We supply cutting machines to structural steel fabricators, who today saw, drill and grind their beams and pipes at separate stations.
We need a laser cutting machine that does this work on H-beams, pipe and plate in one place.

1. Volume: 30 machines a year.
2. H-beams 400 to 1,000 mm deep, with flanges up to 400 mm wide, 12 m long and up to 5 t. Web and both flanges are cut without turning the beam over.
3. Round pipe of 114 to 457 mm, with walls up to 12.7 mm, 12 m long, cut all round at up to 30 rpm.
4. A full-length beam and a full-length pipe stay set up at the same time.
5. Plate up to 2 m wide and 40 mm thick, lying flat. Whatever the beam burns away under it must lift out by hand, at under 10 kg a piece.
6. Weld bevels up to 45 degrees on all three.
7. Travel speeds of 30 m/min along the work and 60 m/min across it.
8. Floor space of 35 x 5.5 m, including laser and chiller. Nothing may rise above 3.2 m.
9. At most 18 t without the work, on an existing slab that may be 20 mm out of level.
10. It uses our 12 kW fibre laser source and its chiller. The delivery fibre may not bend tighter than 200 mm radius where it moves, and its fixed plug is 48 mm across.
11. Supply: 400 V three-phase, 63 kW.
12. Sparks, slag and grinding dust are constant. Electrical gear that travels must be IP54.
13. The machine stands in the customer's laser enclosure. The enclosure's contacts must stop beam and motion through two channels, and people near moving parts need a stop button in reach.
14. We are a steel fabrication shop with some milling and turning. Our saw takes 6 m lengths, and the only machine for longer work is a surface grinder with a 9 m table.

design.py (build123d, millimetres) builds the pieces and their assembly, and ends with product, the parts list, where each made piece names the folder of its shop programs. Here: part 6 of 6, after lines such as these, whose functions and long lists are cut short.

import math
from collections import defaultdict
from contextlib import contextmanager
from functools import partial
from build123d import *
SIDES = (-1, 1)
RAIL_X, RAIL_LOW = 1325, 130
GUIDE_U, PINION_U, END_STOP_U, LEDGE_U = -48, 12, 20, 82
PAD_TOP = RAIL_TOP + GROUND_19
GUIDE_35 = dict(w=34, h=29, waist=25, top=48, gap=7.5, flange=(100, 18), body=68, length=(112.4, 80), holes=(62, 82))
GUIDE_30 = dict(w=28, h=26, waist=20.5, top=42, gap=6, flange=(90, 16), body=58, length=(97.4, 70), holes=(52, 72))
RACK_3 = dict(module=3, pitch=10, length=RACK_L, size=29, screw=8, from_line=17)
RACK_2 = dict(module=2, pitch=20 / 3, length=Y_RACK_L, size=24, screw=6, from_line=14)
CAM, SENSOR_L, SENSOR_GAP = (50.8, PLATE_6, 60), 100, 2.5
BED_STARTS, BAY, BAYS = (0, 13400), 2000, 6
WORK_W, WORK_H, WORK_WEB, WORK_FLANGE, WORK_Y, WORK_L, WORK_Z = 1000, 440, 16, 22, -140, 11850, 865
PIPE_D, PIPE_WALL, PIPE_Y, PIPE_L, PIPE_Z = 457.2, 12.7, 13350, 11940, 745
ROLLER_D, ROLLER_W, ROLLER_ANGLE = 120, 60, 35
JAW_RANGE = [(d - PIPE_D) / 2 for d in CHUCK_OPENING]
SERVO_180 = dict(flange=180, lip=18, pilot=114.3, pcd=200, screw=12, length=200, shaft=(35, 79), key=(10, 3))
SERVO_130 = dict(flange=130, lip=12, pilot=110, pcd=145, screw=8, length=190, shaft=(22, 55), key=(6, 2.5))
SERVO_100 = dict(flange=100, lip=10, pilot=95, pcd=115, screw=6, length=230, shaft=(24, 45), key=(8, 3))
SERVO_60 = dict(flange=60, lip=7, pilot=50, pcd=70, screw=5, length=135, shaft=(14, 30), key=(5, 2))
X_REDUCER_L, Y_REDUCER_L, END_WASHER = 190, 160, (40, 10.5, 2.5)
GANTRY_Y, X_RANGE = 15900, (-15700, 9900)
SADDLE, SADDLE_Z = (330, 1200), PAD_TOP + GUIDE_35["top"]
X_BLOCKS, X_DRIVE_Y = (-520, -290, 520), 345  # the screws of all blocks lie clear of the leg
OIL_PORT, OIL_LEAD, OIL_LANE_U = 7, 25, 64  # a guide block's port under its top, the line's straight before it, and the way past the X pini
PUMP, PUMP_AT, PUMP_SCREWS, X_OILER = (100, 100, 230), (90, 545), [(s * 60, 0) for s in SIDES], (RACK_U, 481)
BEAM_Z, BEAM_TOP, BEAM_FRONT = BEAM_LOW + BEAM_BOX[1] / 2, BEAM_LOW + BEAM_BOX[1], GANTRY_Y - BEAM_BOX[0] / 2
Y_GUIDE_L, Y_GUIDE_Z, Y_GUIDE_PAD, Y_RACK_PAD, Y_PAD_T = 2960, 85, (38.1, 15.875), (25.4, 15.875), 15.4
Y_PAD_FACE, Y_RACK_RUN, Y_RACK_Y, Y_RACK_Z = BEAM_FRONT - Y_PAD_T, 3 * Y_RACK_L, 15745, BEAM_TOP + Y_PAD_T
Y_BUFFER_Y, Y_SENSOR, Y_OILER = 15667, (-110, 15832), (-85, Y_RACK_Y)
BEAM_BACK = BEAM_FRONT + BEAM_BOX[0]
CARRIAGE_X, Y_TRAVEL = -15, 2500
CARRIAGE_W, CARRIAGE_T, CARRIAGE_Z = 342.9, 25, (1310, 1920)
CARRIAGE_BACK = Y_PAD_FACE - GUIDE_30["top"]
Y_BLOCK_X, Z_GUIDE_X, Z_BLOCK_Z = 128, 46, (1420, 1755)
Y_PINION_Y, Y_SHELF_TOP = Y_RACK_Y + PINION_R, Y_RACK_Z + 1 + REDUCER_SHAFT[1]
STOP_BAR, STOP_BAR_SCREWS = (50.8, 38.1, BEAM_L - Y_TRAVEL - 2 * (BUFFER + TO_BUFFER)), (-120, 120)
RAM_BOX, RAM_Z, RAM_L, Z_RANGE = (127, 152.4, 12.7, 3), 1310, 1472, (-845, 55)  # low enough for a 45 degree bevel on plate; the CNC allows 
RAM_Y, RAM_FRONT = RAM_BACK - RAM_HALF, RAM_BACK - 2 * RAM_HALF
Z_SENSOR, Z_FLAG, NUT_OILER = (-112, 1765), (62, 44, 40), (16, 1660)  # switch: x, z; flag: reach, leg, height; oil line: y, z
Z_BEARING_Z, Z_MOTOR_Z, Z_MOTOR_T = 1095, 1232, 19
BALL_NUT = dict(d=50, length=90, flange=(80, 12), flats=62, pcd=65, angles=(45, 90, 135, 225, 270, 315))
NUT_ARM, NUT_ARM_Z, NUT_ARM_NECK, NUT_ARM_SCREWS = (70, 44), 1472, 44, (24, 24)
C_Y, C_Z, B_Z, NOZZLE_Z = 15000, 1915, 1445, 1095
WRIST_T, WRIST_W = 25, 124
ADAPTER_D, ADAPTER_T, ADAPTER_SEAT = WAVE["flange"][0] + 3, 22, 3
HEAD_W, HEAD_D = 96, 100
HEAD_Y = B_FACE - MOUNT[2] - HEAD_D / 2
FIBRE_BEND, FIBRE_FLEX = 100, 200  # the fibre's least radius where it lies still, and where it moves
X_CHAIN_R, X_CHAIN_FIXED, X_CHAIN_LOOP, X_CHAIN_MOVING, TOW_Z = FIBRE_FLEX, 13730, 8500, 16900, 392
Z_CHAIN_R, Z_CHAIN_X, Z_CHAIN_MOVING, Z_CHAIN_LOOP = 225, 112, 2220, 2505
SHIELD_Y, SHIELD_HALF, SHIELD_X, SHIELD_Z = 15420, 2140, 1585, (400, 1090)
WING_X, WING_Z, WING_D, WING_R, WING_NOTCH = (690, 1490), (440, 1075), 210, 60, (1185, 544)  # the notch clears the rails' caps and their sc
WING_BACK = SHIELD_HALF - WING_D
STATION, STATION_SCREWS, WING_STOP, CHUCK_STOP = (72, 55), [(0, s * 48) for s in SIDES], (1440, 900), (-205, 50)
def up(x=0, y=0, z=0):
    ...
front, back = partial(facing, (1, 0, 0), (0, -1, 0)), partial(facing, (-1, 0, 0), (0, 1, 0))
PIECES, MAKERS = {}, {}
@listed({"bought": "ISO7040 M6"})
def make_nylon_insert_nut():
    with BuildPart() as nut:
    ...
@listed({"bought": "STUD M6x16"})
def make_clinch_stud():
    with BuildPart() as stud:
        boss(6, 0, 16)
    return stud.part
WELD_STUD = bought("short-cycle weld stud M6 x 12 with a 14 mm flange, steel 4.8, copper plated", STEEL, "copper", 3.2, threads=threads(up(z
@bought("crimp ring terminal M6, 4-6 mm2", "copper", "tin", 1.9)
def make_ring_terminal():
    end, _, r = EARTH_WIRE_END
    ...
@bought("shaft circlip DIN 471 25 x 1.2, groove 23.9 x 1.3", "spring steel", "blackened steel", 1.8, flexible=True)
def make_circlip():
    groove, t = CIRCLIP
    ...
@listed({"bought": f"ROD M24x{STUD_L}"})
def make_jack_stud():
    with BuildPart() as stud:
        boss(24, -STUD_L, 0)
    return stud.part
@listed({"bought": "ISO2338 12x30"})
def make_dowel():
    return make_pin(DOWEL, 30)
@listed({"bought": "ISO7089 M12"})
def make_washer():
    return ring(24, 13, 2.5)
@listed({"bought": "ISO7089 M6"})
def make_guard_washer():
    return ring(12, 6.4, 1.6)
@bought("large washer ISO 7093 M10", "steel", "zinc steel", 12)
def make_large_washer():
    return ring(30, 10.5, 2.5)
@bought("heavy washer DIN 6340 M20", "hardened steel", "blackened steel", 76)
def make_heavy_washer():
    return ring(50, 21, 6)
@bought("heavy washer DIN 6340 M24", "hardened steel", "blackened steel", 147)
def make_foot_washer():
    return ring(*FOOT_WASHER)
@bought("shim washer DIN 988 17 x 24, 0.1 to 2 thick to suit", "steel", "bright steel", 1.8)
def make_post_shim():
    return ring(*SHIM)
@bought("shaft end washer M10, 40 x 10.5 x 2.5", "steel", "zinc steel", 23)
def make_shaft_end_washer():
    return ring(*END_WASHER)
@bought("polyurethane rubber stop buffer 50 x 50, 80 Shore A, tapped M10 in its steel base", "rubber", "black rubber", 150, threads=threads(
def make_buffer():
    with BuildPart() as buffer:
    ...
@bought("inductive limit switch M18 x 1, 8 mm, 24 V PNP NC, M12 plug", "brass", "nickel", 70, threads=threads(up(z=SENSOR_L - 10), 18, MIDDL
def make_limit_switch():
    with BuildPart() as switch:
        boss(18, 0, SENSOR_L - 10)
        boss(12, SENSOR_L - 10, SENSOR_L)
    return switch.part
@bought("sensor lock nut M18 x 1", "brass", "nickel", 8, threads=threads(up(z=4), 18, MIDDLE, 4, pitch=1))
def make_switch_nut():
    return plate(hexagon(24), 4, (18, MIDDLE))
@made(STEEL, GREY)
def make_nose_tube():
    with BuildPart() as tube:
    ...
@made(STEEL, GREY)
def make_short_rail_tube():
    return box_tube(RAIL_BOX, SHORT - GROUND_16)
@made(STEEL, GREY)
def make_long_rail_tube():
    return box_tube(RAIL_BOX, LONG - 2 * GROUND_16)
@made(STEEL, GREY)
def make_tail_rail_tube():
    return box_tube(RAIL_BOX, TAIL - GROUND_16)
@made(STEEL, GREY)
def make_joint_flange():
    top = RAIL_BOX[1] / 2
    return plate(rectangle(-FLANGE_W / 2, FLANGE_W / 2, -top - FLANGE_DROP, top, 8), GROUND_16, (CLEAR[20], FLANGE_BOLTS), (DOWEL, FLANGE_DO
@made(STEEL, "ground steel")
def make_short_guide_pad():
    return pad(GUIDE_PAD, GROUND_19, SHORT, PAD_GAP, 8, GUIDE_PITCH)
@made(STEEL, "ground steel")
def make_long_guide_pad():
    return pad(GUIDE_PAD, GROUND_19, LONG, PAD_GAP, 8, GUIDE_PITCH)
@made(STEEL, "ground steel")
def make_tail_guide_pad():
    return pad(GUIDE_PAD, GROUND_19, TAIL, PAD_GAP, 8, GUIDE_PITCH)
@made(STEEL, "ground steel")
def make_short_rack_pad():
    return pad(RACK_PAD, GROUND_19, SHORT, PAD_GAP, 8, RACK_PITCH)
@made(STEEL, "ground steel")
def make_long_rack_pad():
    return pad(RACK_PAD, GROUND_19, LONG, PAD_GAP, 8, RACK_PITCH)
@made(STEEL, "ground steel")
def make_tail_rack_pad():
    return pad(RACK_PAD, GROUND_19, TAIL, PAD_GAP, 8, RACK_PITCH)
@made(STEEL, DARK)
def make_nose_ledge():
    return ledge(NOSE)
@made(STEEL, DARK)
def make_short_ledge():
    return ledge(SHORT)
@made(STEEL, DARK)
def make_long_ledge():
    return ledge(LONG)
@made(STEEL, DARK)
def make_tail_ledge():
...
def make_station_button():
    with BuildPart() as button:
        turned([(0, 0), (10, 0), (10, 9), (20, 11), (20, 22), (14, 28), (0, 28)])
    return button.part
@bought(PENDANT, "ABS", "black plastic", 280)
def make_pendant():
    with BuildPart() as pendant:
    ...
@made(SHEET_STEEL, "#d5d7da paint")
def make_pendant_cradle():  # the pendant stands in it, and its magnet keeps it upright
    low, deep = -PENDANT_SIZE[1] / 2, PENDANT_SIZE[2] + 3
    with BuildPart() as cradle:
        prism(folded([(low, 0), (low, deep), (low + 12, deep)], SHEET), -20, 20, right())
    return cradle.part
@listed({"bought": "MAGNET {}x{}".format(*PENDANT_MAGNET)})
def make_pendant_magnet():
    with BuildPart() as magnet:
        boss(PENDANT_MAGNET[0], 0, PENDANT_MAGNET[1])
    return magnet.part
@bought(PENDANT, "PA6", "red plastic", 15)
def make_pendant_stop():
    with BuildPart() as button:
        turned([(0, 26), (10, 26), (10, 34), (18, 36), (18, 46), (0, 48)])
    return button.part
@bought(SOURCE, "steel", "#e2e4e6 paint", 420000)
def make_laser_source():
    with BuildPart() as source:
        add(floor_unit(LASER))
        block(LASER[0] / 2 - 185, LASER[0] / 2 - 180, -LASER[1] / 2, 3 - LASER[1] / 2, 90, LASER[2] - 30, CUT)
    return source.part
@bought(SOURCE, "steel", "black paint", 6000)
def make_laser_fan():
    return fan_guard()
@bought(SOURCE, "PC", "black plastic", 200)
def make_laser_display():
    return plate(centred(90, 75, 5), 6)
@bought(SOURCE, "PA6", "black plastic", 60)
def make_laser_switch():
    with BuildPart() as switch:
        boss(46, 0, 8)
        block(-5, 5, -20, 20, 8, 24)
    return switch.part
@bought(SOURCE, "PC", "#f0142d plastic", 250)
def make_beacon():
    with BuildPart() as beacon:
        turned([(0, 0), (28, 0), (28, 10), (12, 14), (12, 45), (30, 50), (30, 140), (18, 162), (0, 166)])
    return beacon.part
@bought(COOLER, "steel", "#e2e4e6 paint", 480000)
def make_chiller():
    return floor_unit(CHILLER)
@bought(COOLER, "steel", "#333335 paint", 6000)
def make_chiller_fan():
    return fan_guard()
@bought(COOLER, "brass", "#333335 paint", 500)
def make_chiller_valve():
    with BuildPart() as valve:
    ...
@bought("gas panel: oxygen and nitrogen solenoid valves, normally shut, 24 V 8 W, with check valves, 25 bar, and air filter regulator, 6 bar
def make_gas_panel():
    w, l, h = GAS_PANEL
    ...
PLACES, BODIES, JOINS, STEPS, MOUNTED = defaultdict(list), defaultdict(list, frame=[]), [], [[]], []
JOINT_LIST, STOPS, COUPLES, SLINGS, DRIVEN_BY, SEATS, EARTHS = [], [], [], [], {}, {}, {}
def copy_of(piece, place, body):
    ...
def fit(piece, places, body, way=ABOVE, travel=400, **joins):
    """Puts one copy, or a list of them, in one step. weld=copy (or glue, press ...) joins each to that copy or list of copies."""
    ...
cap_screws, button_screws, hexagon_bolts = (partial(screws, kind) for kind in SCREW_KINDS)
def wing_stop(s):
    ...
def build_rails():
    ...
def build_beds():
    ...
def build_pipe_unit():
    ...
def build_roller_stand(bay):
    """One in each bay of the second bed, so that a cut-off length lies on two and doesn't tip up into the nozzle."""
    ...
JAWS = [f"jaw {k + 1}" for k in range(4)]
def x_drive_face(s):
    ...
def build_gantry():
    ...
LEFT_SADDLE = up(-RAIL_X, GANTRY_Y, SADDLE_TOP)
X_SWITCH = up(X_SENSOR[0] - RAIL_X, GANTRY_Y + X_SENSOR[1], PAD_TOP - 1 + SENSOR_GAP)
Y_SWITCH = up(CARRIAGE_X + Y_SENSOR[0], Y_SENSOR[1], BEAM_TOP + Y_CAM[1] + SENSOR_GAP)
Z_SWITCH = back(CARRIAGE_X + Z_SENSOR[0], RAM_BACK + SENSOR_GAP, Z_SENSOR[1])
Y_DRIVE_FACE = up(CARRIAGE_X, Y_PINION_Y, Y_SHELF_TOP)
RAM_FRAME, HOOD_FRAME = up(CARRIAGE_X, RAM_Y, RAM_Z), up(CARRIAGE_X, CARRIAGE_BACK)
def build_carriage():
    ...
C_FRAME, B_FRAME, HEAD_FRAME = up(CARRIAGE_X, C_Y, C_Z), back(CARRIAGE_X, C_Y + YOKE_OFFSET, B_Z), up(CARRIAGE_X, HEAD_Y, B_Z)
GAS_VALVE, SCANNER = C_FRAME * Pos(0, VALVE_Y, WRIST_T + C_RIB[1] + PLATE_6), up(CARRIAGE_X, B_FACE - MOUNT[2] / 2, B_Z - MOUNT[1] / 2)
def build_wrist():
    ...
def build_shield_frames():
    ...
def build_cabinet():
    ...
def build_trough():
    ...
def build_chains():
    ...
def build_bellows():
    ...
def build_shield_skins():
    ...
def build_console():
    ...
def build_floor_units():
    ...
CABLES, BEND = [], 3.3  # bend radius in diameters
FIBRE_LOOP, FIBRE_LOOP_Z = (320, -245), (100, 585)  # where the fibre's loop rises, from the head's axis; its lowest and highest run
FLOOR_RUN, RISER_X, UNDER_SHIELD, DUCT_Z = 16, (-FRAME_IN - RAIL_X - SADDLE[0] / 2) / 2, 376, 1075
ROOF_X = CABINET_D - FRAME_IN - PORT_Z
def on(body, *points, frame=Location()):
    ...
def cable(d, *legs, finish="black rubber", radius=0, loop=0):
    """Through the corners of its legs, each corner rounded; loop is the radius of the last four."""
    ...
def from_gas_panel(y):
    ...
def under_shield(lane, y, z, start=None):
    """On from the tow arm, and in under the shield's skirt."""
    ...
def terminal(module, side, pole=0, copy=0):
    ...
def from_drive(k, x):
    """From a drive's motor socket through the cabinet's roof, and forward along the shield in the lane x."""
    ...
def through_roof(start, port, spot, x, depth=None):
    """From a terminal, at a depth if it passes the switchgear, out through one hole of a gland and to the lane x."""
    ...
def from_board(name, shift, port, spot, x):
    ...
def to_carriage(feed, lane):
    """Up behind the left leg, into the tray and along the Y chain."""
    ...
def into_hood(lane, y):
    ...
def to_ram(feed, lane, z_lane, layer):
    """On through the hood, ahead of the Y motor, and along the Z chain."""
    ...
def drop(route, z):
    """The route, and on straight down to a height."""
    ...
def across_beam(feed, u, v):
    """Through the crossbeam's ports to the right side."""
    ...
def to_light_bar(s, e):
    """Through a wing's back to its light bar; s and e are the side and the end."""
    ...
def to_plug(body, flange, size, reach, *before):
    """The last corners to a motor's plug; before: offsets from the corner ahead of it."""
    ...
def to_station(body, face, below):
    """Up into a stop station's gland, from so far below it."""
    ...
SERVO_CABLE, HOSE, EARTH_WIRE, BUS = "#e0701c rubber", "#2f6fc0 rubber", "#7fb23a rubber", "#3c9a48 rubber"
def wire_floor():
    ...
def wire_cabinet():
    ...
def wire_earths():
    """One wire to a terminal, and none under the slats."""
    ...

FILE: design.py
def pipe_oil():
    """The pump's lead, a line that drips on each rack ahead of its pinion, and a branch to the ball nut."""
    def outlet(x, y, z):
        return drop(on("gantry", (x, y, PUMP[2]), frame=LEFT_SADDLE * Pos(*PUMP_AT)), z)

    def to_rack(s, z):
        return drop(on("gantry", (s * RAIL_X + X_OILER[0], GANTRY_Y + X_OILER[1], z)), PAD_TOP + RACK_3["size"] + 3)

    level = DUCT_Z - 40
    cable(4, from_board("pump", 0, ROOF_PORTS[-2], 1, ROOF_X + 72), outlet(-25, 25, DUCT_Z - 20)[::-1])
    cable(4, outlet(25, -25, level - 250), to_rack(-1, level - 250))
    cable(4, drop(across_beam(outlet(0, -25, level), 2, -10), level), to_rack(1, level))
    riser = outlet(-25, -25, level) + on("gantry", (ROOF_X - 60, GANTRY_Y + PUMP_AT[1] - 25, level))
    cable(4, to_carriage(riser, -55), into_hood(-55, Y_OILER[1]), drop(on("carriage", (CARRIAGE_X + Y_OILER[0], Y_OILER[1], HOOD_PORT[1])), Y_RACK_Z + RACK_2["size"] + 3))
    (y, z), tee, port, gap = NUT_OILER, Y_SHELF_TOP + 50, NUT_ARM_Z + NUT_ARM[1] + 6, -CARRIAGE_T - 18
    cable(4, on("carriage", (Y_OILER[0], Y_OILER[1] - CARRIAGE_BACK, tee), (0, y, tee), (0, y, z), (0, gap, z), (0, gap, port), (0, RAM_Y + BALL_NUT["flange"][0] / 2 - CARRIAGE_BACK, port), frame=HOOD_FRAME))


def oil_blocks():
    """Branches from those lines to an end cap of every guide block."""
    cap, z = GUIDE_35["length"][0] / 2, SADDLE_Z - OIL_PORT
    for s in SIDES:  # under each saddle
        for y in X_BLOCKS:
            way = 1 if y < X_OILER[1] else -1
            port, ahead = y + way * cap, y + way * (cap + OIL_LEAD)
            cable(4, on("gantry", (*X_OILER, z), (OIL_LANE_U, X_OILER[1], z), (OIL_LANE_U, ahead, z), (GUIDE_U, ahead, z), (GUIDE_U, port, z), frame=up(s * RAIL_X, GANTRY_Y)))

    def on_carriage(*points):
        cable(4, on("carriage", *points, frame=HOOD_FRAME))

    cap, tee = GUIDE_30["length"][0] / 2, NUT_OILER[1]
    low, high = (BEAM_Z + v * Y_GUIDE_Z for v in SIDES)
    for z in (low, high):  # behind the carriage plate, and round the stop bar
        on_carriage(*[(s * (Y_BLOCK_X - cap), OIL_PORT, z) for s in SIDES])
    behind, under, over = STOP_BAR[1] + 4, *(BEAM_Z + v * (STOP_BAR[0] / 2 + 20) for v in SIDES)
    on_carriage((0, OIL_PORT, tee), (0, OIL_PORT, over), (0, behind, over), (0, behind, under), (0, OIL_PORT, under), (0, OIL_PORT, low))
    y = -CARRIAGE_T - OIL_PORT
    on_carriage(*[(s * Z_GUIDE_X, y, tee) for s in SIDES])  # ahead of it
    for s in SIDES:
        on_carriage((s * Z_GUIDE_X, y, Z_BLOCK_Z[0] + cap), (s * Z_GUIDE_X, y, Z_BLOCK_Z[1] - cap))

def wire_gantry():
    signals, lamps = ROOF_PORTS[-2:]
    motors = [x_drive_face(s) * Pos(0, 0, X_REDUCER_L) for s in SIDES]
    rise = DUCT_Z - (motors[0] * Pos(*motor_plug(SERVO_180))).position.Z
    cable(14, from_drive(0, ROOF_X), to_plug("gantry", motors[0], SERVO_180, 50, (0, 0, rise)), finish=SERVO_CABLE)
    cable(14, drop(across_beam(from_drive(1, ROOF_X + 18), -7, 0), DUCT_Z), to_plug("gantry", motors[1], SERVO_180, 50, (0, 0, rise)), finish=SERVO_CABLE)
    x, y, z = (X_SWITCH * Pos(0, 0, SENSOR_L)).position
    cable(5, from_board("limits", -2, lamps, 0, RISER_X + 22), on("gantry", (RISER_X + 22, y, DUCT_Z - 20), (x, y, z + 80), (x, y, z)))
    for e in SIDES:
        feed = from_board("lights", 1 + e, lamps, 2 + e, RISER_X + 30)
        cable(5, feed, on("gantry", (RISER_X + 30, SHIELD_Y + e * (WING_BACK - 30), DUCT_Z - 20)), to_light_bar(-1, e))
        far = drop(across_beam(from_board("lights", e - 2, lamps, 3 + e, RISER_X + 40 + 3 * e), 9, 4 * e), DUCT_Z - 20)
        cable(5, far, on("gantry", (WING_PORT[0], BEAM_BACK + 60, DUCT_Z - 20), (WING_PORT[0], SHIELD_Y + e * (WING_BACK - 30), DUCT_Z - 20)), to_light_bar(1, e))
    for s in SIDES:  # the stop stations, through the notch under each rear wing
        feed, x, y = through_roof(terminal("Safety relay", -1, 2), signals, 4 + s, -WING_PORT[0], 205 + 4 * s), s * (WING_PORT[0] - 10), SHIELD_Y + WING_BACK - 12
        if s > 0:
            feed = drop(across_beam(feed, 2, 11), DUCT_Z - 30)
        low = WING_NOTCH[1] - 14
        cable(6, feed, on("gantry", (x, y, feed[-1][1].Z), (x, y, low), (x, SHIELD_Y + SHIELD_HALF - 60, low)), to_station("gantry", wing_stop(s), WING_STOP[1] - low))
    motor = Y_DRIVE_FACE * Pos(0, 0, Y_REDUCER_L)
    fall = HOOD_PORT[1] - (motor * Pos(*motor_plug(SERVO_130))).position.Z
    cable(12, to_carriage(from_drive(2, ROOF_X - 18), -39), into_hood(-39, Y_PINION_Y), to_plug("carriage", motor, SERVO_130, 45, (0, 0, fall)), finish=SERVO_CABLE)
    x, y, z = (Y_SWITCH * Pos(0, 0, SENSOR_L)).position
    port = CARRIAGE_BACK + HOOD_PORT[0] + 60
    cable(5, to_carriage(from_board("limits", 2, signals, 0, ROOF_X - 50), -49), into_hood(-49, port), on("carriage", (x - 25, port, HOOD_PORT[1]), (x, y, HOOD_PORT[1] - 40), (x, y, z)))
    cable(5, on("carriage", (x, y, z), (x, y, Z_SENSOR[1])), on("carriage", (0, 0, SENSOR_L + 30), (0, 0, SENSOR_L), frame=Z_SWITCH))  # from the Y switch's twin plug


def wire_wrist():
    signals = ROOF_PORTS[-2]

    def process_line(lane, z, start=None):
        """Back under the shield, to rise between the saddle and the shield's frame."""
        y = X_CHAIN_MOVING + 440 - lane
        return under_shield(lane, y, z, start) + on("gantry", (RISER_X, y, z))

    def slack(x, low, high):
        """A loop that hangs beside the wrist, above the tilt motor's sweep, and pays out for the turn and the tilt."""
        return on("ram", (x - 45, 330, low), (x, 60, low), (x, 60, high), frame=HEAD_FRAME)

    def on_head(*points):
        return on("head", *points, frame=HEAD_FRAME)

    free = Z_CHAIN_MOVING - 90
    # The fibre and the head's two water hoses (10 x 8: 0.5 bar lost at 2 l/min) share a sleeve, which is tied to the chain's comb.
    # It hangs in a free loop of the fibre's moving radius, and the hoses leave it above the plug.
    low, high = FIBRE_LOOP_Z
    chained = drop(to_ram(process_line(30, UNDER_SHIELD - 26), 44, -20, 0), B_Z + low)
    cable(26, chained, on("ram", (*FIBRE_LOOP, low), (*FIBRE_LOOP, high), frame=HEAD_FRAME), on_head((0, 0, high), (0, 0, HEAD_TOP)), radius=FIBRE_BEND, loop=FIBRE_FLEX)
    for k, z in enumerate(WATER_PORTS):
        cable(10, on_head((8, -8, HEAD_TOP + 60), (96 + 12 * k, -15, 190), (96 + 12 * k, -15, z), (HEAD_W / 2 + 14, -15, z)), finish="#d3d5d8 rubber")
    # Assist gas, to the valve and from it to the head
    cable(10, drop(to_ram(process_line(10, UNDER_SHIELD - 46, from_gas_panel(0)), 25, 0, 8), GAS_VALVE.position.Z + 60), on("ram", (15, -100, 60), (15, -33, 60), frame=GAS_VALVE))
    cable(10, on("ram", (15, -33, 30), (15, -72, 30), (95, -72, 30), frame=GAS_VALVE), slack(135, 60, 260), on_head((122, -15, 260), (122, -15, 0), (HEAD_W / 2 + 14, -15, 0)))
    cable(8, drop(to_ram(through_roof(terminal("Bus junction", 1), signals, 2, ROOF_X - 76), -28, 26, -8), GAS_VALVE.position.Z + 75), on("ram", (70, 0, 75), (28, 0, 75), frame=GAS_VALVE))
    plug = Z_MOTOR_Z + motor_plug(SERVO_100)[2]
    cable(12, drop(to_ram(from_drive(3, ROOF_X + 34), 13, 0, -8), RAM_Z + 820), on("ram", (-75, -300, 820), (-75, 0, 820), (-75, 0, plug - 200), (-100, 0, plug - 80), (-100, 0, plug), (-SERVO_100["flange"] / 2, 0, plug), frame=RAM_FRAME))
    turn_motor, tilt_motor = (frame * Pos(0, 0, WRIST_T + ADAPTER_T) * Rot(0, 0, -90) for frame in (C_FRAME, B_FRAME))
    last = to_plug("ram", turn_motor, SERVO_60, 36)
    cable(9, drop(to_ram(from_drive(4, ROOF_X + 47), 2, 12, 8), last[0][1].Z), last)
    cable(9, drop(to_ram(from_drive(5, ROOF_X + 58), -9, 12, -8), free), slack(150, 70, 230), to_plug("yoke", tilt_motor, SERVO_60, 200, (150, 0, 0)))
    # Fieldbus and 24 V for focus motor, gap sensor and crash sensor, and on to the scanner
    side = -HEAD_W / 2 - 10
    cable(8, drop(to_ram(through_roof(terminal("Bus junction", 1, 1), signals, 4, ROOF_X - 88), -19, 26, 8), free), slack(165, 80, 330), on_head((60, 30, 330), (side, 30, 330), (side, -10, 190), (side, -10, AMPLIFIER_Z[1])))
    cable(5, on_head((side, -10, AMPLIFIER_Z[0]), (side, -10, -100)), on("head", (side, 0, -50), (30, 0, -50), frame=SCANNER))


STAND_OFF, LIFT, WEB_CUT, TOOL_L = 4, 50, 380, B_Z - NOZZLE_Z
ON_PIPE, ON_WEB = PIPE_Z + PIPE_D / 2 + STAND_OFF - NOZZLE_Z, WORK_Z + WORK_WEB / 2 + STAND_OFF - NOZZLE_Z
AT_BEAM, BESIDE_FLANGE = WORK_Y + 1200 - HEAD_Y, WORK_W / 2 + STAND_OFF + TOOL_L - CARRIAGE_X

def copies(piece):
    shape = MAKERS[piece]()
    return [place * shape for place in PLACES[piece]]


if __name__ == "__main__":
    build_rails()
    build_trough()
    build_beds()
    build_pipe_unit()
    for bay in range(BAYS):
        build_roller_stand(bay)
    build_gantry()
    build_carriage()
    build_wrist()
    build_bellows()
    build_shield_frames()
    build_cabinet()
    build_chains()
    build_shield_skins()
    build_console()
    build_floor_units()
    wire_floor()
    wire_cabinet()
    wire_gantry()
    wire_wrist()
    wire_earths()
    pipe_oil()
    oil_blocks()
    fit("H beam", back(0, WORK_Y, WORK_Z), "frame", travel=1000, rests=SEATS["work"])
    pipe = copy_of("Pipe", back(0, PIPE_Y, PIPE_Z), "chuck")  # the jaws grip it
    STEPS[0].insert(-1, {"put": [pipe], "path": [[0, -PIPE_L, 0], [0, 0, 1000]]})

    assembly = Compound(children=[
        *copies("Foot plate"),  # Foot plate
        *copies("Jack stud"),  # Jack stud
        *copies("Nut M24"),  # Nut M24
        *copies("Foot washer"),  # Foot washer
        *copies("Short rail tube"),  # Short rail tube
        *copies("Short guide pad"),  # Short guide pad
        *copies("Short rack pad"),  # Short rack pad
        *copies("Short ledge"),  # Short ledge
        *copies("Foot shelf"),  # Foot shelf
        *copies("Foot gusset"),  # Foot gusset
        *copies("Earth stud"),  # Earth stud
        *copies("Ring terminal"),  # Ring terminal
        *copies("Nylon insert nut"),  # Nylon insert nut
        *copies("Limit cam"),  # Limit cam
        *copies("Joint flange"),  # Joint flange
        *copies("End stop"),  # End stop
        *copies("Lifting eye"),  # Lifting eye
        *copies("Long rail tube"),  # Long rail tube
        *copies("Long guide pad"),  # Long guide pad
        *copies("Long rack pad"),  # Long rack pad
        *copies("Long ledge"),  # Long ledge
        *copies("Tail rail tube"),  # Tail rail tube
        *copies("Tail guide pad"),  # Tail guide pad
        *copies("Tail rack pad"),  # Tail rack pad
        *copies("Tail ledge"),  # Tail ledge
        *copies("Rail end plate"),  # Rail end plate
        *copies("Nose tube"),  # Nose tube
        *copies("Nose ledge"),  # Nose ledge
        *copies("Dowel"),  # Dowel
        *copies("Cap screw M20x55"),  # Cap screw M20x55
        *copies("Nut M20"),  # Nut M20
        *copies("Cross tie"),  # Cross tie
        *copies("Oil box"),  # Oil box
        *copies("Button screw M6x12"),  # Button screw M6x12
        *copies("X guide"),  # X guide
        *copies("Cap screw M8x30"),  # Cap screw M8x30
        *copies("X rack"),  # X rack
        *copies("Trough stand"),  # Trough stand
        *copies("Trough"),  # Trough
        *copies("Clinch stud"),  # Clinch stud
        *copies("Glide bar"),  # Glide bar
        *copies("Button screw M6x16"),  # Button screw M6x16
        *copies("Bed cross tube"),  # Bed cross tube
        *copies("Bed leg"),  # Bed leg
        *copies("Bed pad"),  # Bed pad
        *copies("Slat carrier"),  # Slat carrier
        *copies("Bed edge tube"),  # Bed edge tube
        *copies("Slat"),  # Slat
        *copies("Post shoe"),  # Post shoe
        *copies("Post cheek"),  # Post cheek
        *copies("Hexagon bolt M16x140"),  # Hexagon bolt M16x140
        *copies("Nut M16"),  # Nut M16
        *copies("Post"),  # Post
        *copies("Post cap"),  # Post cap
        *copies("Post shim"),  # Post shim
        *copies("Headstock base"),  # Headstock base
        *copies("Headstock wall"),  # Headstock wall
        *copies("Headstock rib"),  # Headstock rib
        *copies("Union stay"),  # Union stay
        *copies("Spindle bearing outer ring"),  # Spindle bearing outer ring
        *copies("Spindle bearing inner ring"),  # Spindle bearing inner ring
        *copies("Cap screw M10x45"),  # Cap screw M10x45
        *copies("Gear spacer"),  # Gear spacer
        *copies("Ring gear"),  # Ring gear
        *copies("Centring ring"),  # Centring ring
        *copies("Cap screw M10x35"),  # Cap screw M10x35
        *copies("Drive plate"),  # Drive plate
        *copies("Large reducer"),  # Large reducer
        *copies("Reducer output"),  # Reducer output
        *copies("Large reducer input"),  # Large reducer input
        *copies("Cap screw M10x25"),  # Cap screw M10x25
        *copies("Chuck pinion"),  # Chuck pinion
        *copies("Shaft end washer"),  # Shaft end washer
        *copies("Button screw M10x20"),  # Button screw M10x20
        *copies("Large servo"),  # Large servo
        *copies("Large servo rotor"),  # Large servo rotor
        *copies("Cap screw M12x35"),  # Cap screw M12x35
        *copies("Mesh block"),  # Mesh block
        *copies("Cap screw M8x40"),  # Cap screw M8x40
        *copies("Cap screw M10x50"),  # Cap screw M10x50
        *copies("Nut M10"),  # Nut M10
        *copies("Washer"),  # Washer
        *copies("Cap screw M12x40"),  # Cap screw M12x40
        *copies("Gear guard"),  # Gear guard
        *copies("Guard washer"),  # Guard washer
        *copies("Chuck body"),  # Chuck body
        *copies("Rotary union"),  # Rotary union
        *copies("Chuck jaw"),  # Chuck jaw
        *copies("Cap screw M12x120"),  # Cap screw M12x120
        *copies("Cap screw M8x20"),  # Cap screw M8x20
        *copies("Chuck drive"),  # Chuck drive
        *copies("Cap screw M5x12"),  # Cap screw M5x12
        *copies("Chuck valve"),  # Chuck valve
        *copies("Cap screw M5x16"),  # Cap screw M5x16
        *copies("Stop station"),  # Stop station
        *copies("Station button"),  # Station button
        *copies("Cap screw M6x16"),  # Cap screw M6x16
        *copies("Roller stand"),  # Roller stand
        *copies("Roller carrier"),  # Roller carrier
        *copies("Jack lug"),  # Jack lug
        *copies("Hexagon bolt M16x220"),  # Hexagon bolt M16x220
        *copies("Heavy washer"),  # Heavy washer
        *copies("Cap screw M20x60"),  # Cap screw M20x60
        *copies("Roller axle"),  # Roller axle
        *copies("Cap screw M16x40"),  # Cap screw M16x40
        *copies("Roller"),  # Roller
        *copies("Bearing inner ring"),  # Bearing inner ring
        *copies("Bearing outer ring"),  # Bearing outer ring
        *copies("Large washer"),  # Large washer
        *copies("Cap screw M10x20"),  # Cap screw M10x20
        *copies("X block"),  # X block
        *copies("Saddle"),  # Saddle
        *copies("Saddle end"),  # Saddle end
        *copies("Button screw M8x25"),  # Button screw M8x25
        *copies("Cap screw M10x40"),  # Cap screw M10x40
        *copies("Leg tube"),  # Leg tube
        *copies("Leg foot"),  # Leg foot
        *copies("Leg head"),  # Leg head
        *copies("Haunch"),  # Haunch
        *copies("X pinion"),  # X pinion
        *copies("Cap screw M10x70"),  # Cap screw M10x70
        *copies("Buffer"),  # Buffer
        *copies("Button screw M10x40"),  # Button screw M10x40
        *copies("Limit switch"),  # Limit switch
        *copies("Switch nut"),  # Switch nut
        *copies("Oil pump"),  # Oil pump
        *copies("Crossbeam"),  # Crossbeam
        *copies("Beam seat"),  # Beam seat
        *copies("Beam guide pad"),  # Beam guide pad
        *copies("Beam rack pad"),  # Beam rack pad
        *copies("Beam cam"),  # Beam cam
        *copies("Beam closure"),  # Beam closure
        *copies("Beam grommet"),  # Beam grommet
        *copies("Cap screw M12x30"),  # Cap screw M12x30
        *copies("Y guide"),  # Y guide
        *copies("Cap screw M8x25"),  # Cap screw M8x25
        *copies("Y rack"),  # Y rack
        *copies("Cap screw M6x30"),  # Cap screw M6x30
        *copies("Guide block"),  # Guide block
        *copies("Ram"),  # Ram
        *copies("Ball screw"),  # Ball screw
        *copies("Ball nut"),  # Ball nut
        *copies("Nut arm"),  # Nut arm
        *copies("Fixed bearing block"),  # Fixed bearing block
        *copies("Thrust pair inner ring"),  # Thrust pair inner ring
        *copies("Thrust pair outer ring"),  # Thrust pair outer ring
        *copies("Bearing retainer"),  # Bearing retainer
        *copies("Stop ring"),  # Stop ring
        *copies("Lock nut"),  # Lock nut
        *copies("Coupling"),  # Coupling
        *copies("Floating bearing block"),  # Floating bearing block
        *copies("Circlip"),  # Circlip
        *copies("Button screw M8x30"),  # Button screw M8x30
        *copies("Z motor seat"),  # Z motor seat
        *copies("Z servo"),  # Z servo
        *copies("Z servo rotor"),  # Z servo rotor
        *copies("Cap screw M6x25"),  # Cap screw M6x25
        *copies("Button screw M6x25"),  # Button screw M6x25
        *copies("Ram lid"),  # Ram lid
        *copies("Button screw M5x12"),  # Button screw M5x12
        *copies("Z guide"),  # Z guide
        *copies("Carriage plate"),  # Carriage plate
        *copies("Stop bar"),  # Stop bar
        *copies("Cap screw M10x30"),  # Cap screw M10x30
        *copies("Motor shelf"),  # Motor shelf
        *copies("Y reducer"),  # Y reducer
        *copies("Y reducer input"),  # Y reducer input
        *copies("Y pinion"),  # Y pinion
        *copies("Y servo"),  # Y servo
        *copies("Y servo rotor"),  # Y servo rotor
        *copies("Cap screw M8x35"),  # Cap screw M8x35
        *copies("Z flag"),  # Z flag
        *copies("Hood"),  # Hood
        *copies("Hood lid"),  # Hood lid
        *copies("Y tow arm"),  # Y tow arm
        *copies("Tow rib"),  # Tow rib
        *copies("Rivet nut M6"),  # Rivet nut M6
        *copies("Rivet nut M5"),  # Rivet nut M5
        *copies("Port grommet"),  # Port grommet
        *copies("Hood hatch"),  # Hood hatch
        *copies("Beam end cover"),  # Beam end cover
        *copies("Button screw M8x20"),  # Button screw M8x20
        *copies("Turn housing"),  # Turn housing
        *copies("Pin 6x24"),  # Pin 6x24
        *copies("Wave housing"),  # Wave housing
        *copies("Wave output"),  # Wave output
        *copies("Wave input"),  # Wave input
        *copies("Cap screw M4x20"),  # Cap screw M4x20
        *copies("Input hub"),  # Input hub
        *copies("Cap screw M3x8"),  # Cap screw M3x8
        *copies("Motor adapter"),  # Motor adapter
        *copies("Cap screw M4x30"),  # Cap screw M4x30
        *copies("C servo"),  # C servo
        *copies("Wrist servo rotor"),  # Wrist servo rotor
        *copies("Set screw"),  # Set screw
        *copies("Wrist rib"),  # Wrist rib
        *copies("Wrist back plate"),  # Wrist back plate
        *copies("Cap screw M6x20"),  # Cap screw M6x20
        *copies("Wrist lid"),  # Wrist lid
        *copies("Gas valve"),  # Gas valve
        *copies("Yoke top"),  # Yoke top
        *copies("Cap screw M4x25"),  # Cap screw M4x25
        *copies("Tilt housing"),  # Tilt housing
        *copies("B servo"),  # B servo
        *copies("Tilt cheek"),  # Tilt cheek
        *copies("Head mount"),  # Head mount
        *copies("Pin 6x16"),  # Pin 6x16
        *copies("Line scanner"),  # Line scanner
        *copies("Cutting head"),  # Cutting head
        *copies("Ceramic ring"),  # Ceramic ring
        *copies("Nozzle"),  # Nozzle
        *copies("Front bellows"),  # Front bellows
        *copies("Rear bellows"),  # Rear bellows
        *copies("Cap shell"),  # Cap shell
        *copies("Cap side"),  # Cap side
        *copies("Bump strip"),  # Bump strip
        *copies("Left bellows"),  # Left bellows
        *copies("Right bellows"),  # Right bellows
        *copies("Shield rail"),  # Shield rail
        *copies("Shield upright"),  # Shield upright
        *copies("Wing arm"),  # Wing arm
        *copies("Corner tab"),  # Corner tab
        *copies("Lock keeper"),  # Lock keeper
        *copies("Outrigger"),  # Outrigger
        *copies("Shield stay"),  # Shield stay
        *copies("X tow arm"),  # X tow arm
        *copies("Spark liner"),  # Spark liner
        *copies("Cap screw M8x16"),  # Cap screw M8x16
        *copies("Cabinet"),  # Cabinet
        *copies("Cabinet end"),  # Cabinet end
        *copies("Cabinet front"),  # Cabinet front
        *copies("Gland 14"),  # Gland 14
        *copies("Gland nut M25"),  # Gland nut M25
        *copies("Gland 12"),  # Gland 12
        *copies("Gland 9"),  # Gland 9
        *copies("Gland 5+4+8+6+8+6"),  # Gland 5+4+8+6+8+6
        *copies("Gland nut M40"),  # Gland nut M40
        *copies("Gland 5+5+5+5+5"),  # Gland 5+5+5+5+5
        *copies("Gland 20"),  # Gland 20
        *copies("Gland 10"),  # Gland 10
        *copies("Rivet nut M4"),  # Rivet nut M4
        *copies("Cabinet fan"),  # Cabinet fan
        *copies("Button screw M4x35"),  # Button screw M4x35
        *copies("Outlet filter"),  # Outlet filter
        *copies("Din rail"),  # Din rail
        *copies("Earth terminal"),  # Earth terminal
        *copies("Breaker"),  # Breaker
        *copies("Bus junction"),  # Bus junction
        *copies("Branch breaker"),  # Branch breaker
        *copies("Contactor"),  # Contactor
        *copies("Drive breaker"),  # Drive breaker
        *copies("Safety relay"),  # Safety relay
        *copies("Power supply"),  # Power supply
        *copies("Large drive"),  # Large drive
        *copies("Cap screw M5x14"),  # Cap screw M5x14
        *copies("Small drive"),  # Small drive
        *copies("Standoff"),  # Standoff
        *copies("Interface board"),  # Interface board
        *copies("Button screw M3x6"),  # Button screw M3x6
        *copies("Cabinet cover"),  # Cabinet cover
        *copies("Cover gasket"),  # Cover gasket
        *copies("Button screw M5x8"),  # Button screw M5x8
        *copies("X chain"),  # X chain
        *copies("Button screw M6x18"),  # Button screw M6x18
        *copies("Chain tray"),  # Chain tray
        *copies("Y chain"),  # Y chain
        *copies("Z tow arm"),  # Z tow arm
        *copies("Z chain"),  # Z chain
        *copies("Corner post"),  # Corner post
        *copies("Corner lid"),  # Corner lid
        *copies("Right wing"),  # Right wing
        *copies("Wing cheek"),  # Wing cheek
        *copies("Weld stud"),  # Weld stud
        *copies("Light bar"),  # Light bar
        *copies("Light bar lens"),  # Light bar lens
        *copies("Button screw M4x8"),  # Button screw M4x8
        *copies("Wing back"),  # Wing back
        *copies("Small grommet"),  # Small grommet
        *copies("Left wing"),  # Left wing
        *copies("Side panel"),  # Side panel
        *copies("Service door"),  # Service door
        *copies("Door lock"),  # Door lock
        *copies("Panel nut"),  # Panel nut
        *copies("Lock tongue"),  # Lock tongue
        *copies("Button screw M6x10"),  # Button screw M6x10
        *copies("Fin"),  # Fin
        *copies("Console base"),  # Console base
        *copies("Pedestal tube"),  # Pedestal tube
        *copies("Pedestal web"),  # Pedestal web
        *copies("Pendant cradle"),  # Pendant cradle
        *copies("Desk floor"),  # Desk floor
        *copies("Desk shell"),  # Desk shell
        *copies("Desk side"),  # Desk side
        *copies("Grommet"),  # Grommet
        *copies("Screen"),  # Screen
        *copies("Button plate"),  # Button plate
        *copies("Push button"),  # Push button
        *copies("Stop button"),  # Stop button
        *copies("Keyboard"),  # Keyboard
        *copies("Button screw M4x22"),  # Button screw M4x22
        *copies("Desk cover"),  # Desk cover
        *copies("Button screw M4x12"),  # Button screw M4x12
        *copies("Pendant"),  # Pendant
        *copies("Pendant stop"),  # Pendant stop
        *copies("Pendant magnet"),  # Pendant magnet
        *copies("Gas panel"),  # Gas panel
        *copies("Laser source"),  # Laser source
        *copies("Laser fan"),  # Laser fan
        *copies("Beacon"),  # Beacon
        *copies("Laser display"),  # Laser display
        *copies("Laser switch"),  # Laser switch
        *copies("Chiller"),  # Chiller
        *copies("Chiller fan"),  # Chiller fan
        *copies("Chiller valve"),  # Chiller valve
        *copies("H beam"),  # H beam
        *copies("Pipe"),  # Pipe
    ])

    product = {
        "name": "H-beam laser cutting machine",
        "yearly": 30,
        "pieces": PIECES,
        "bodies": BODIES,
        "joins": JOINS,
        "joints": JOINT_LIST,
        "stops": STOPS,
        "couples": COUPLES,
        "slings": SLINGS,
        # Each doweled joint is bolted up and aligned first, and its pin holes are then reamed through both pieces
        "tolerances": {"together": [["Joint flange", "Joint flange"], ["Saddle", "Leg foot"], ["Leg head", "Beam seat"], ["Ram", "Wrist back plate"],
                                    ["Turn housing", "Wrist back plate"], ["Yoke top", "Tilt housing"]]},
        "order": STEPS[0],
        "stands": False,
        "mounted": MOUNTED,
        "drives": [
            {"joint": "X", "by": DRIVEN_BY["right X"], "rated": 11000, "peak": 26000, "speed": 500},
            {"joint": "Y", "by": DRIVEN_BY["Y"], "rated": 1700, "peak": 5000, "speed": 1000},
            {"joint": "Z", "by": DRIVEN_BY["Z"], "rated": 1800, "peak": 5400, "speed": 500, "brake": True},
            {"joint": "C", "by": DRIVEN_BY["C"], "rated": 67, "peak": 157, "speed": 180, "brake": True},
            {"joint": "B", "by": DRIVEN_BY["B"], "rated": 67, "peak": 157, "speed": 180, "brake": True},
            {"joint": "U", "by": DRIVEN_BY["U"], "rated": 870, "peak": 2050, "speed": 180},
            *({"joint": name, "by": DRIVEN_BY[name], "rated": 6000, "peak": 6000, "speed": 60} for name in JAWS)],
        "tools": [{"on": "Nozzle-1", "at": [CARRIAGE_X, HEAD_Y, NOZZLE_Z], "payload_kg": 3}],
        # Supply rails
        #   400 V 3-phase 100 A, from the shop to the laser source's distribution panel: source 40 kW, chiller 14 kW, drives 32 A.
        #   400 V 32 A, by the 20 mm cable (5 x 6 mm2) in the X chain, the C32 breaker and two contactors in series to the gantry's drives:
        #     left X and Y behind one C20, right X and Z behind another (17 A each, 10 mm cables, 2.5 mm2);
        #     the two small drives and the power supply behind a C10 each (8 mm, 1.5 mm2).
        #   Earth: 6 mm2 wires to a stud on the rails, from the left rail to each bed frame and the headstock, and from the cabinet to its
        #     cover and the left leg; a core in each motor's cable.
        #   400 V 16 A, by the 16 mm hybrid cable (with fieldbus, stop circuit and safe torque off) on the floor to the chuck drive.
        #   24 V 10 A, from the cabinet's power supply to the safety relay and the interface board: 3 A of outputs on a 5 A fuse,
        #     and the head (1.7 A) and the oil pump (1 A) on a 4 A fuse.
        #   Safe 24 V, 1.9 A of those 3 A, through two instant contacts of the safety relay to the three brakes and the gas valve.
        #   24 V 4 A, from the distribution panel to the console, in the 8 mm fieldbus cable, and to the gas panel.
        # Motors; one hybrid cable each carries power, brake and absolute encoder
        #   X left, X right: large drives 1 and 2, 11 A (28 A peak), 14 mm (2.5 mm2); the right one runs through the crossbeam.
        #   Y: large drive 3, 6 A (18 A), 12 mm (1.5 mm2), Y chain.   Z: large drive 4, 6 A (18 A), 12 mm, Y and Z chains.
        #   C, B: small drives 1 and 2, 1.4 A (4.2 A), 9 mm (0.75 mm2), Y and Z chains.   U: chuck drive, 11 A (28 A), 14 mm.
        # Brakes of Z (0.8 A), C and B (0.35 A): between safe 24 V and the board's outputs, which their drives switch; they close without power.
        # Fieldbus: console, source, X chain, the six drives in a row, bus junction. From its two ports an 8 mm cable each (a shielded data quad
        #   and 24 V) runs through the Y and Z chains: one to the head (focus motor, gap sensor, crash sensor, and on to the scanner),
        #   one to the gas valve (0.35 A; set pressure and measured pressure).
        # Limit switches: X by its own 5 mm cable, Y and Z by one of four cores, to the board's three inputs.
        # Four light bars (1 A) and the fan (0.2 A): the board's outputs. The chuck's air valve: an output of the chuck drive.
        #   The gas panel's oxygen and nitrogen solenoids: fieldbus outputs of the source's distribution panel, behind its interlock, 6 mm.
        # Stop buttons on desk, pendant, both rear wings and headstock: two channels in series, 6 mm, to the source's interlock and, 10 mm through
        #   the X chain, the safety relay. Stop category 1: its instant contacts end the beam, shut the gas, drop the brakes and make all drives
        #   brake under power (X in 12 mm, a full pipe in 0.2 s); 0.5 s later it opens both contactors and safe torque off.
        #   The beam is class 4 and the machine is open: the doors and light curtains of the site's enclosure lie in the same two channels.
        "cables": CABLES,
        "show": [
            {"move": {"X": PIPE_Y + 600 - HEAD_Y, "Y": -CARRIAGE_X, "Z": ON_PIPE}, "seconds": 1},
            {"move": {"U": 360, **{name: -360 * PIPE_D / ROLLER_D for name in BODIES if "roller" in name}}, "seconds": 1.6, "steady": True},
            {"move": {"Z": LIFT, **{name: JAW_RANGE[1] for name in JAWS}}, "seconds": 0.4},  # the chuck lets go
            {"move": {"X": AT_BEAM, "Y": -CARRIAGE_X - WEB_CUT}, "seconds": 2},
            {"move": {"Z": ON_WEB}, "seconds": 0.4},
            {"move": {"Y": WEB_CUT - CARRIAGE_X}, "seconds": 1, "steady": True},  # across the web
            {"move": {"Z": LIFT}, "seconds": 0.4},
            {"move": {"Y": BESIDE_FLANGE, "B": 90}, "seconds": 0.7},
            {"move": {"Z": WORK_Z + WORK_H / 2 - B_Z}, "seconds": 0.4},
            {"move": {"Z": WORK_Z - WORK_H / 2 - B_Z}, "seconds": 0.8, "steady": True},  # down the flange
            {"move": {"Z": LIFT}, "seconds": 0.6},
            {"move": {"Y": -CARRIAGE_X, "B": 45, "C": 90}, "seconds": 0.7},
            {"move": {"Z": ON_WEB - TOOL_L * (1 - math.cos(math.radians(45)))}, "seconds": 0.4},
            {"move": {"Y": -CARRIAGE_X - WEB_CUT + 20}, "seconds": 0.8, "steady": True},  # a weld bevel
            {"move": {"Z": LIFT}, "seconds": 0.4}],
        "carries": [{"on": SEATS["work"], "newtons": 50000}, {"on": SEATS["plate", BED_STARTS[0]], "newtons": 13000}],  # a beam on the posts; 40 mm plate on one bay
        "spec": {"grams": 16000000, "size": [31000, 4760, 2790], "volts": 400, "watts": 63000}}
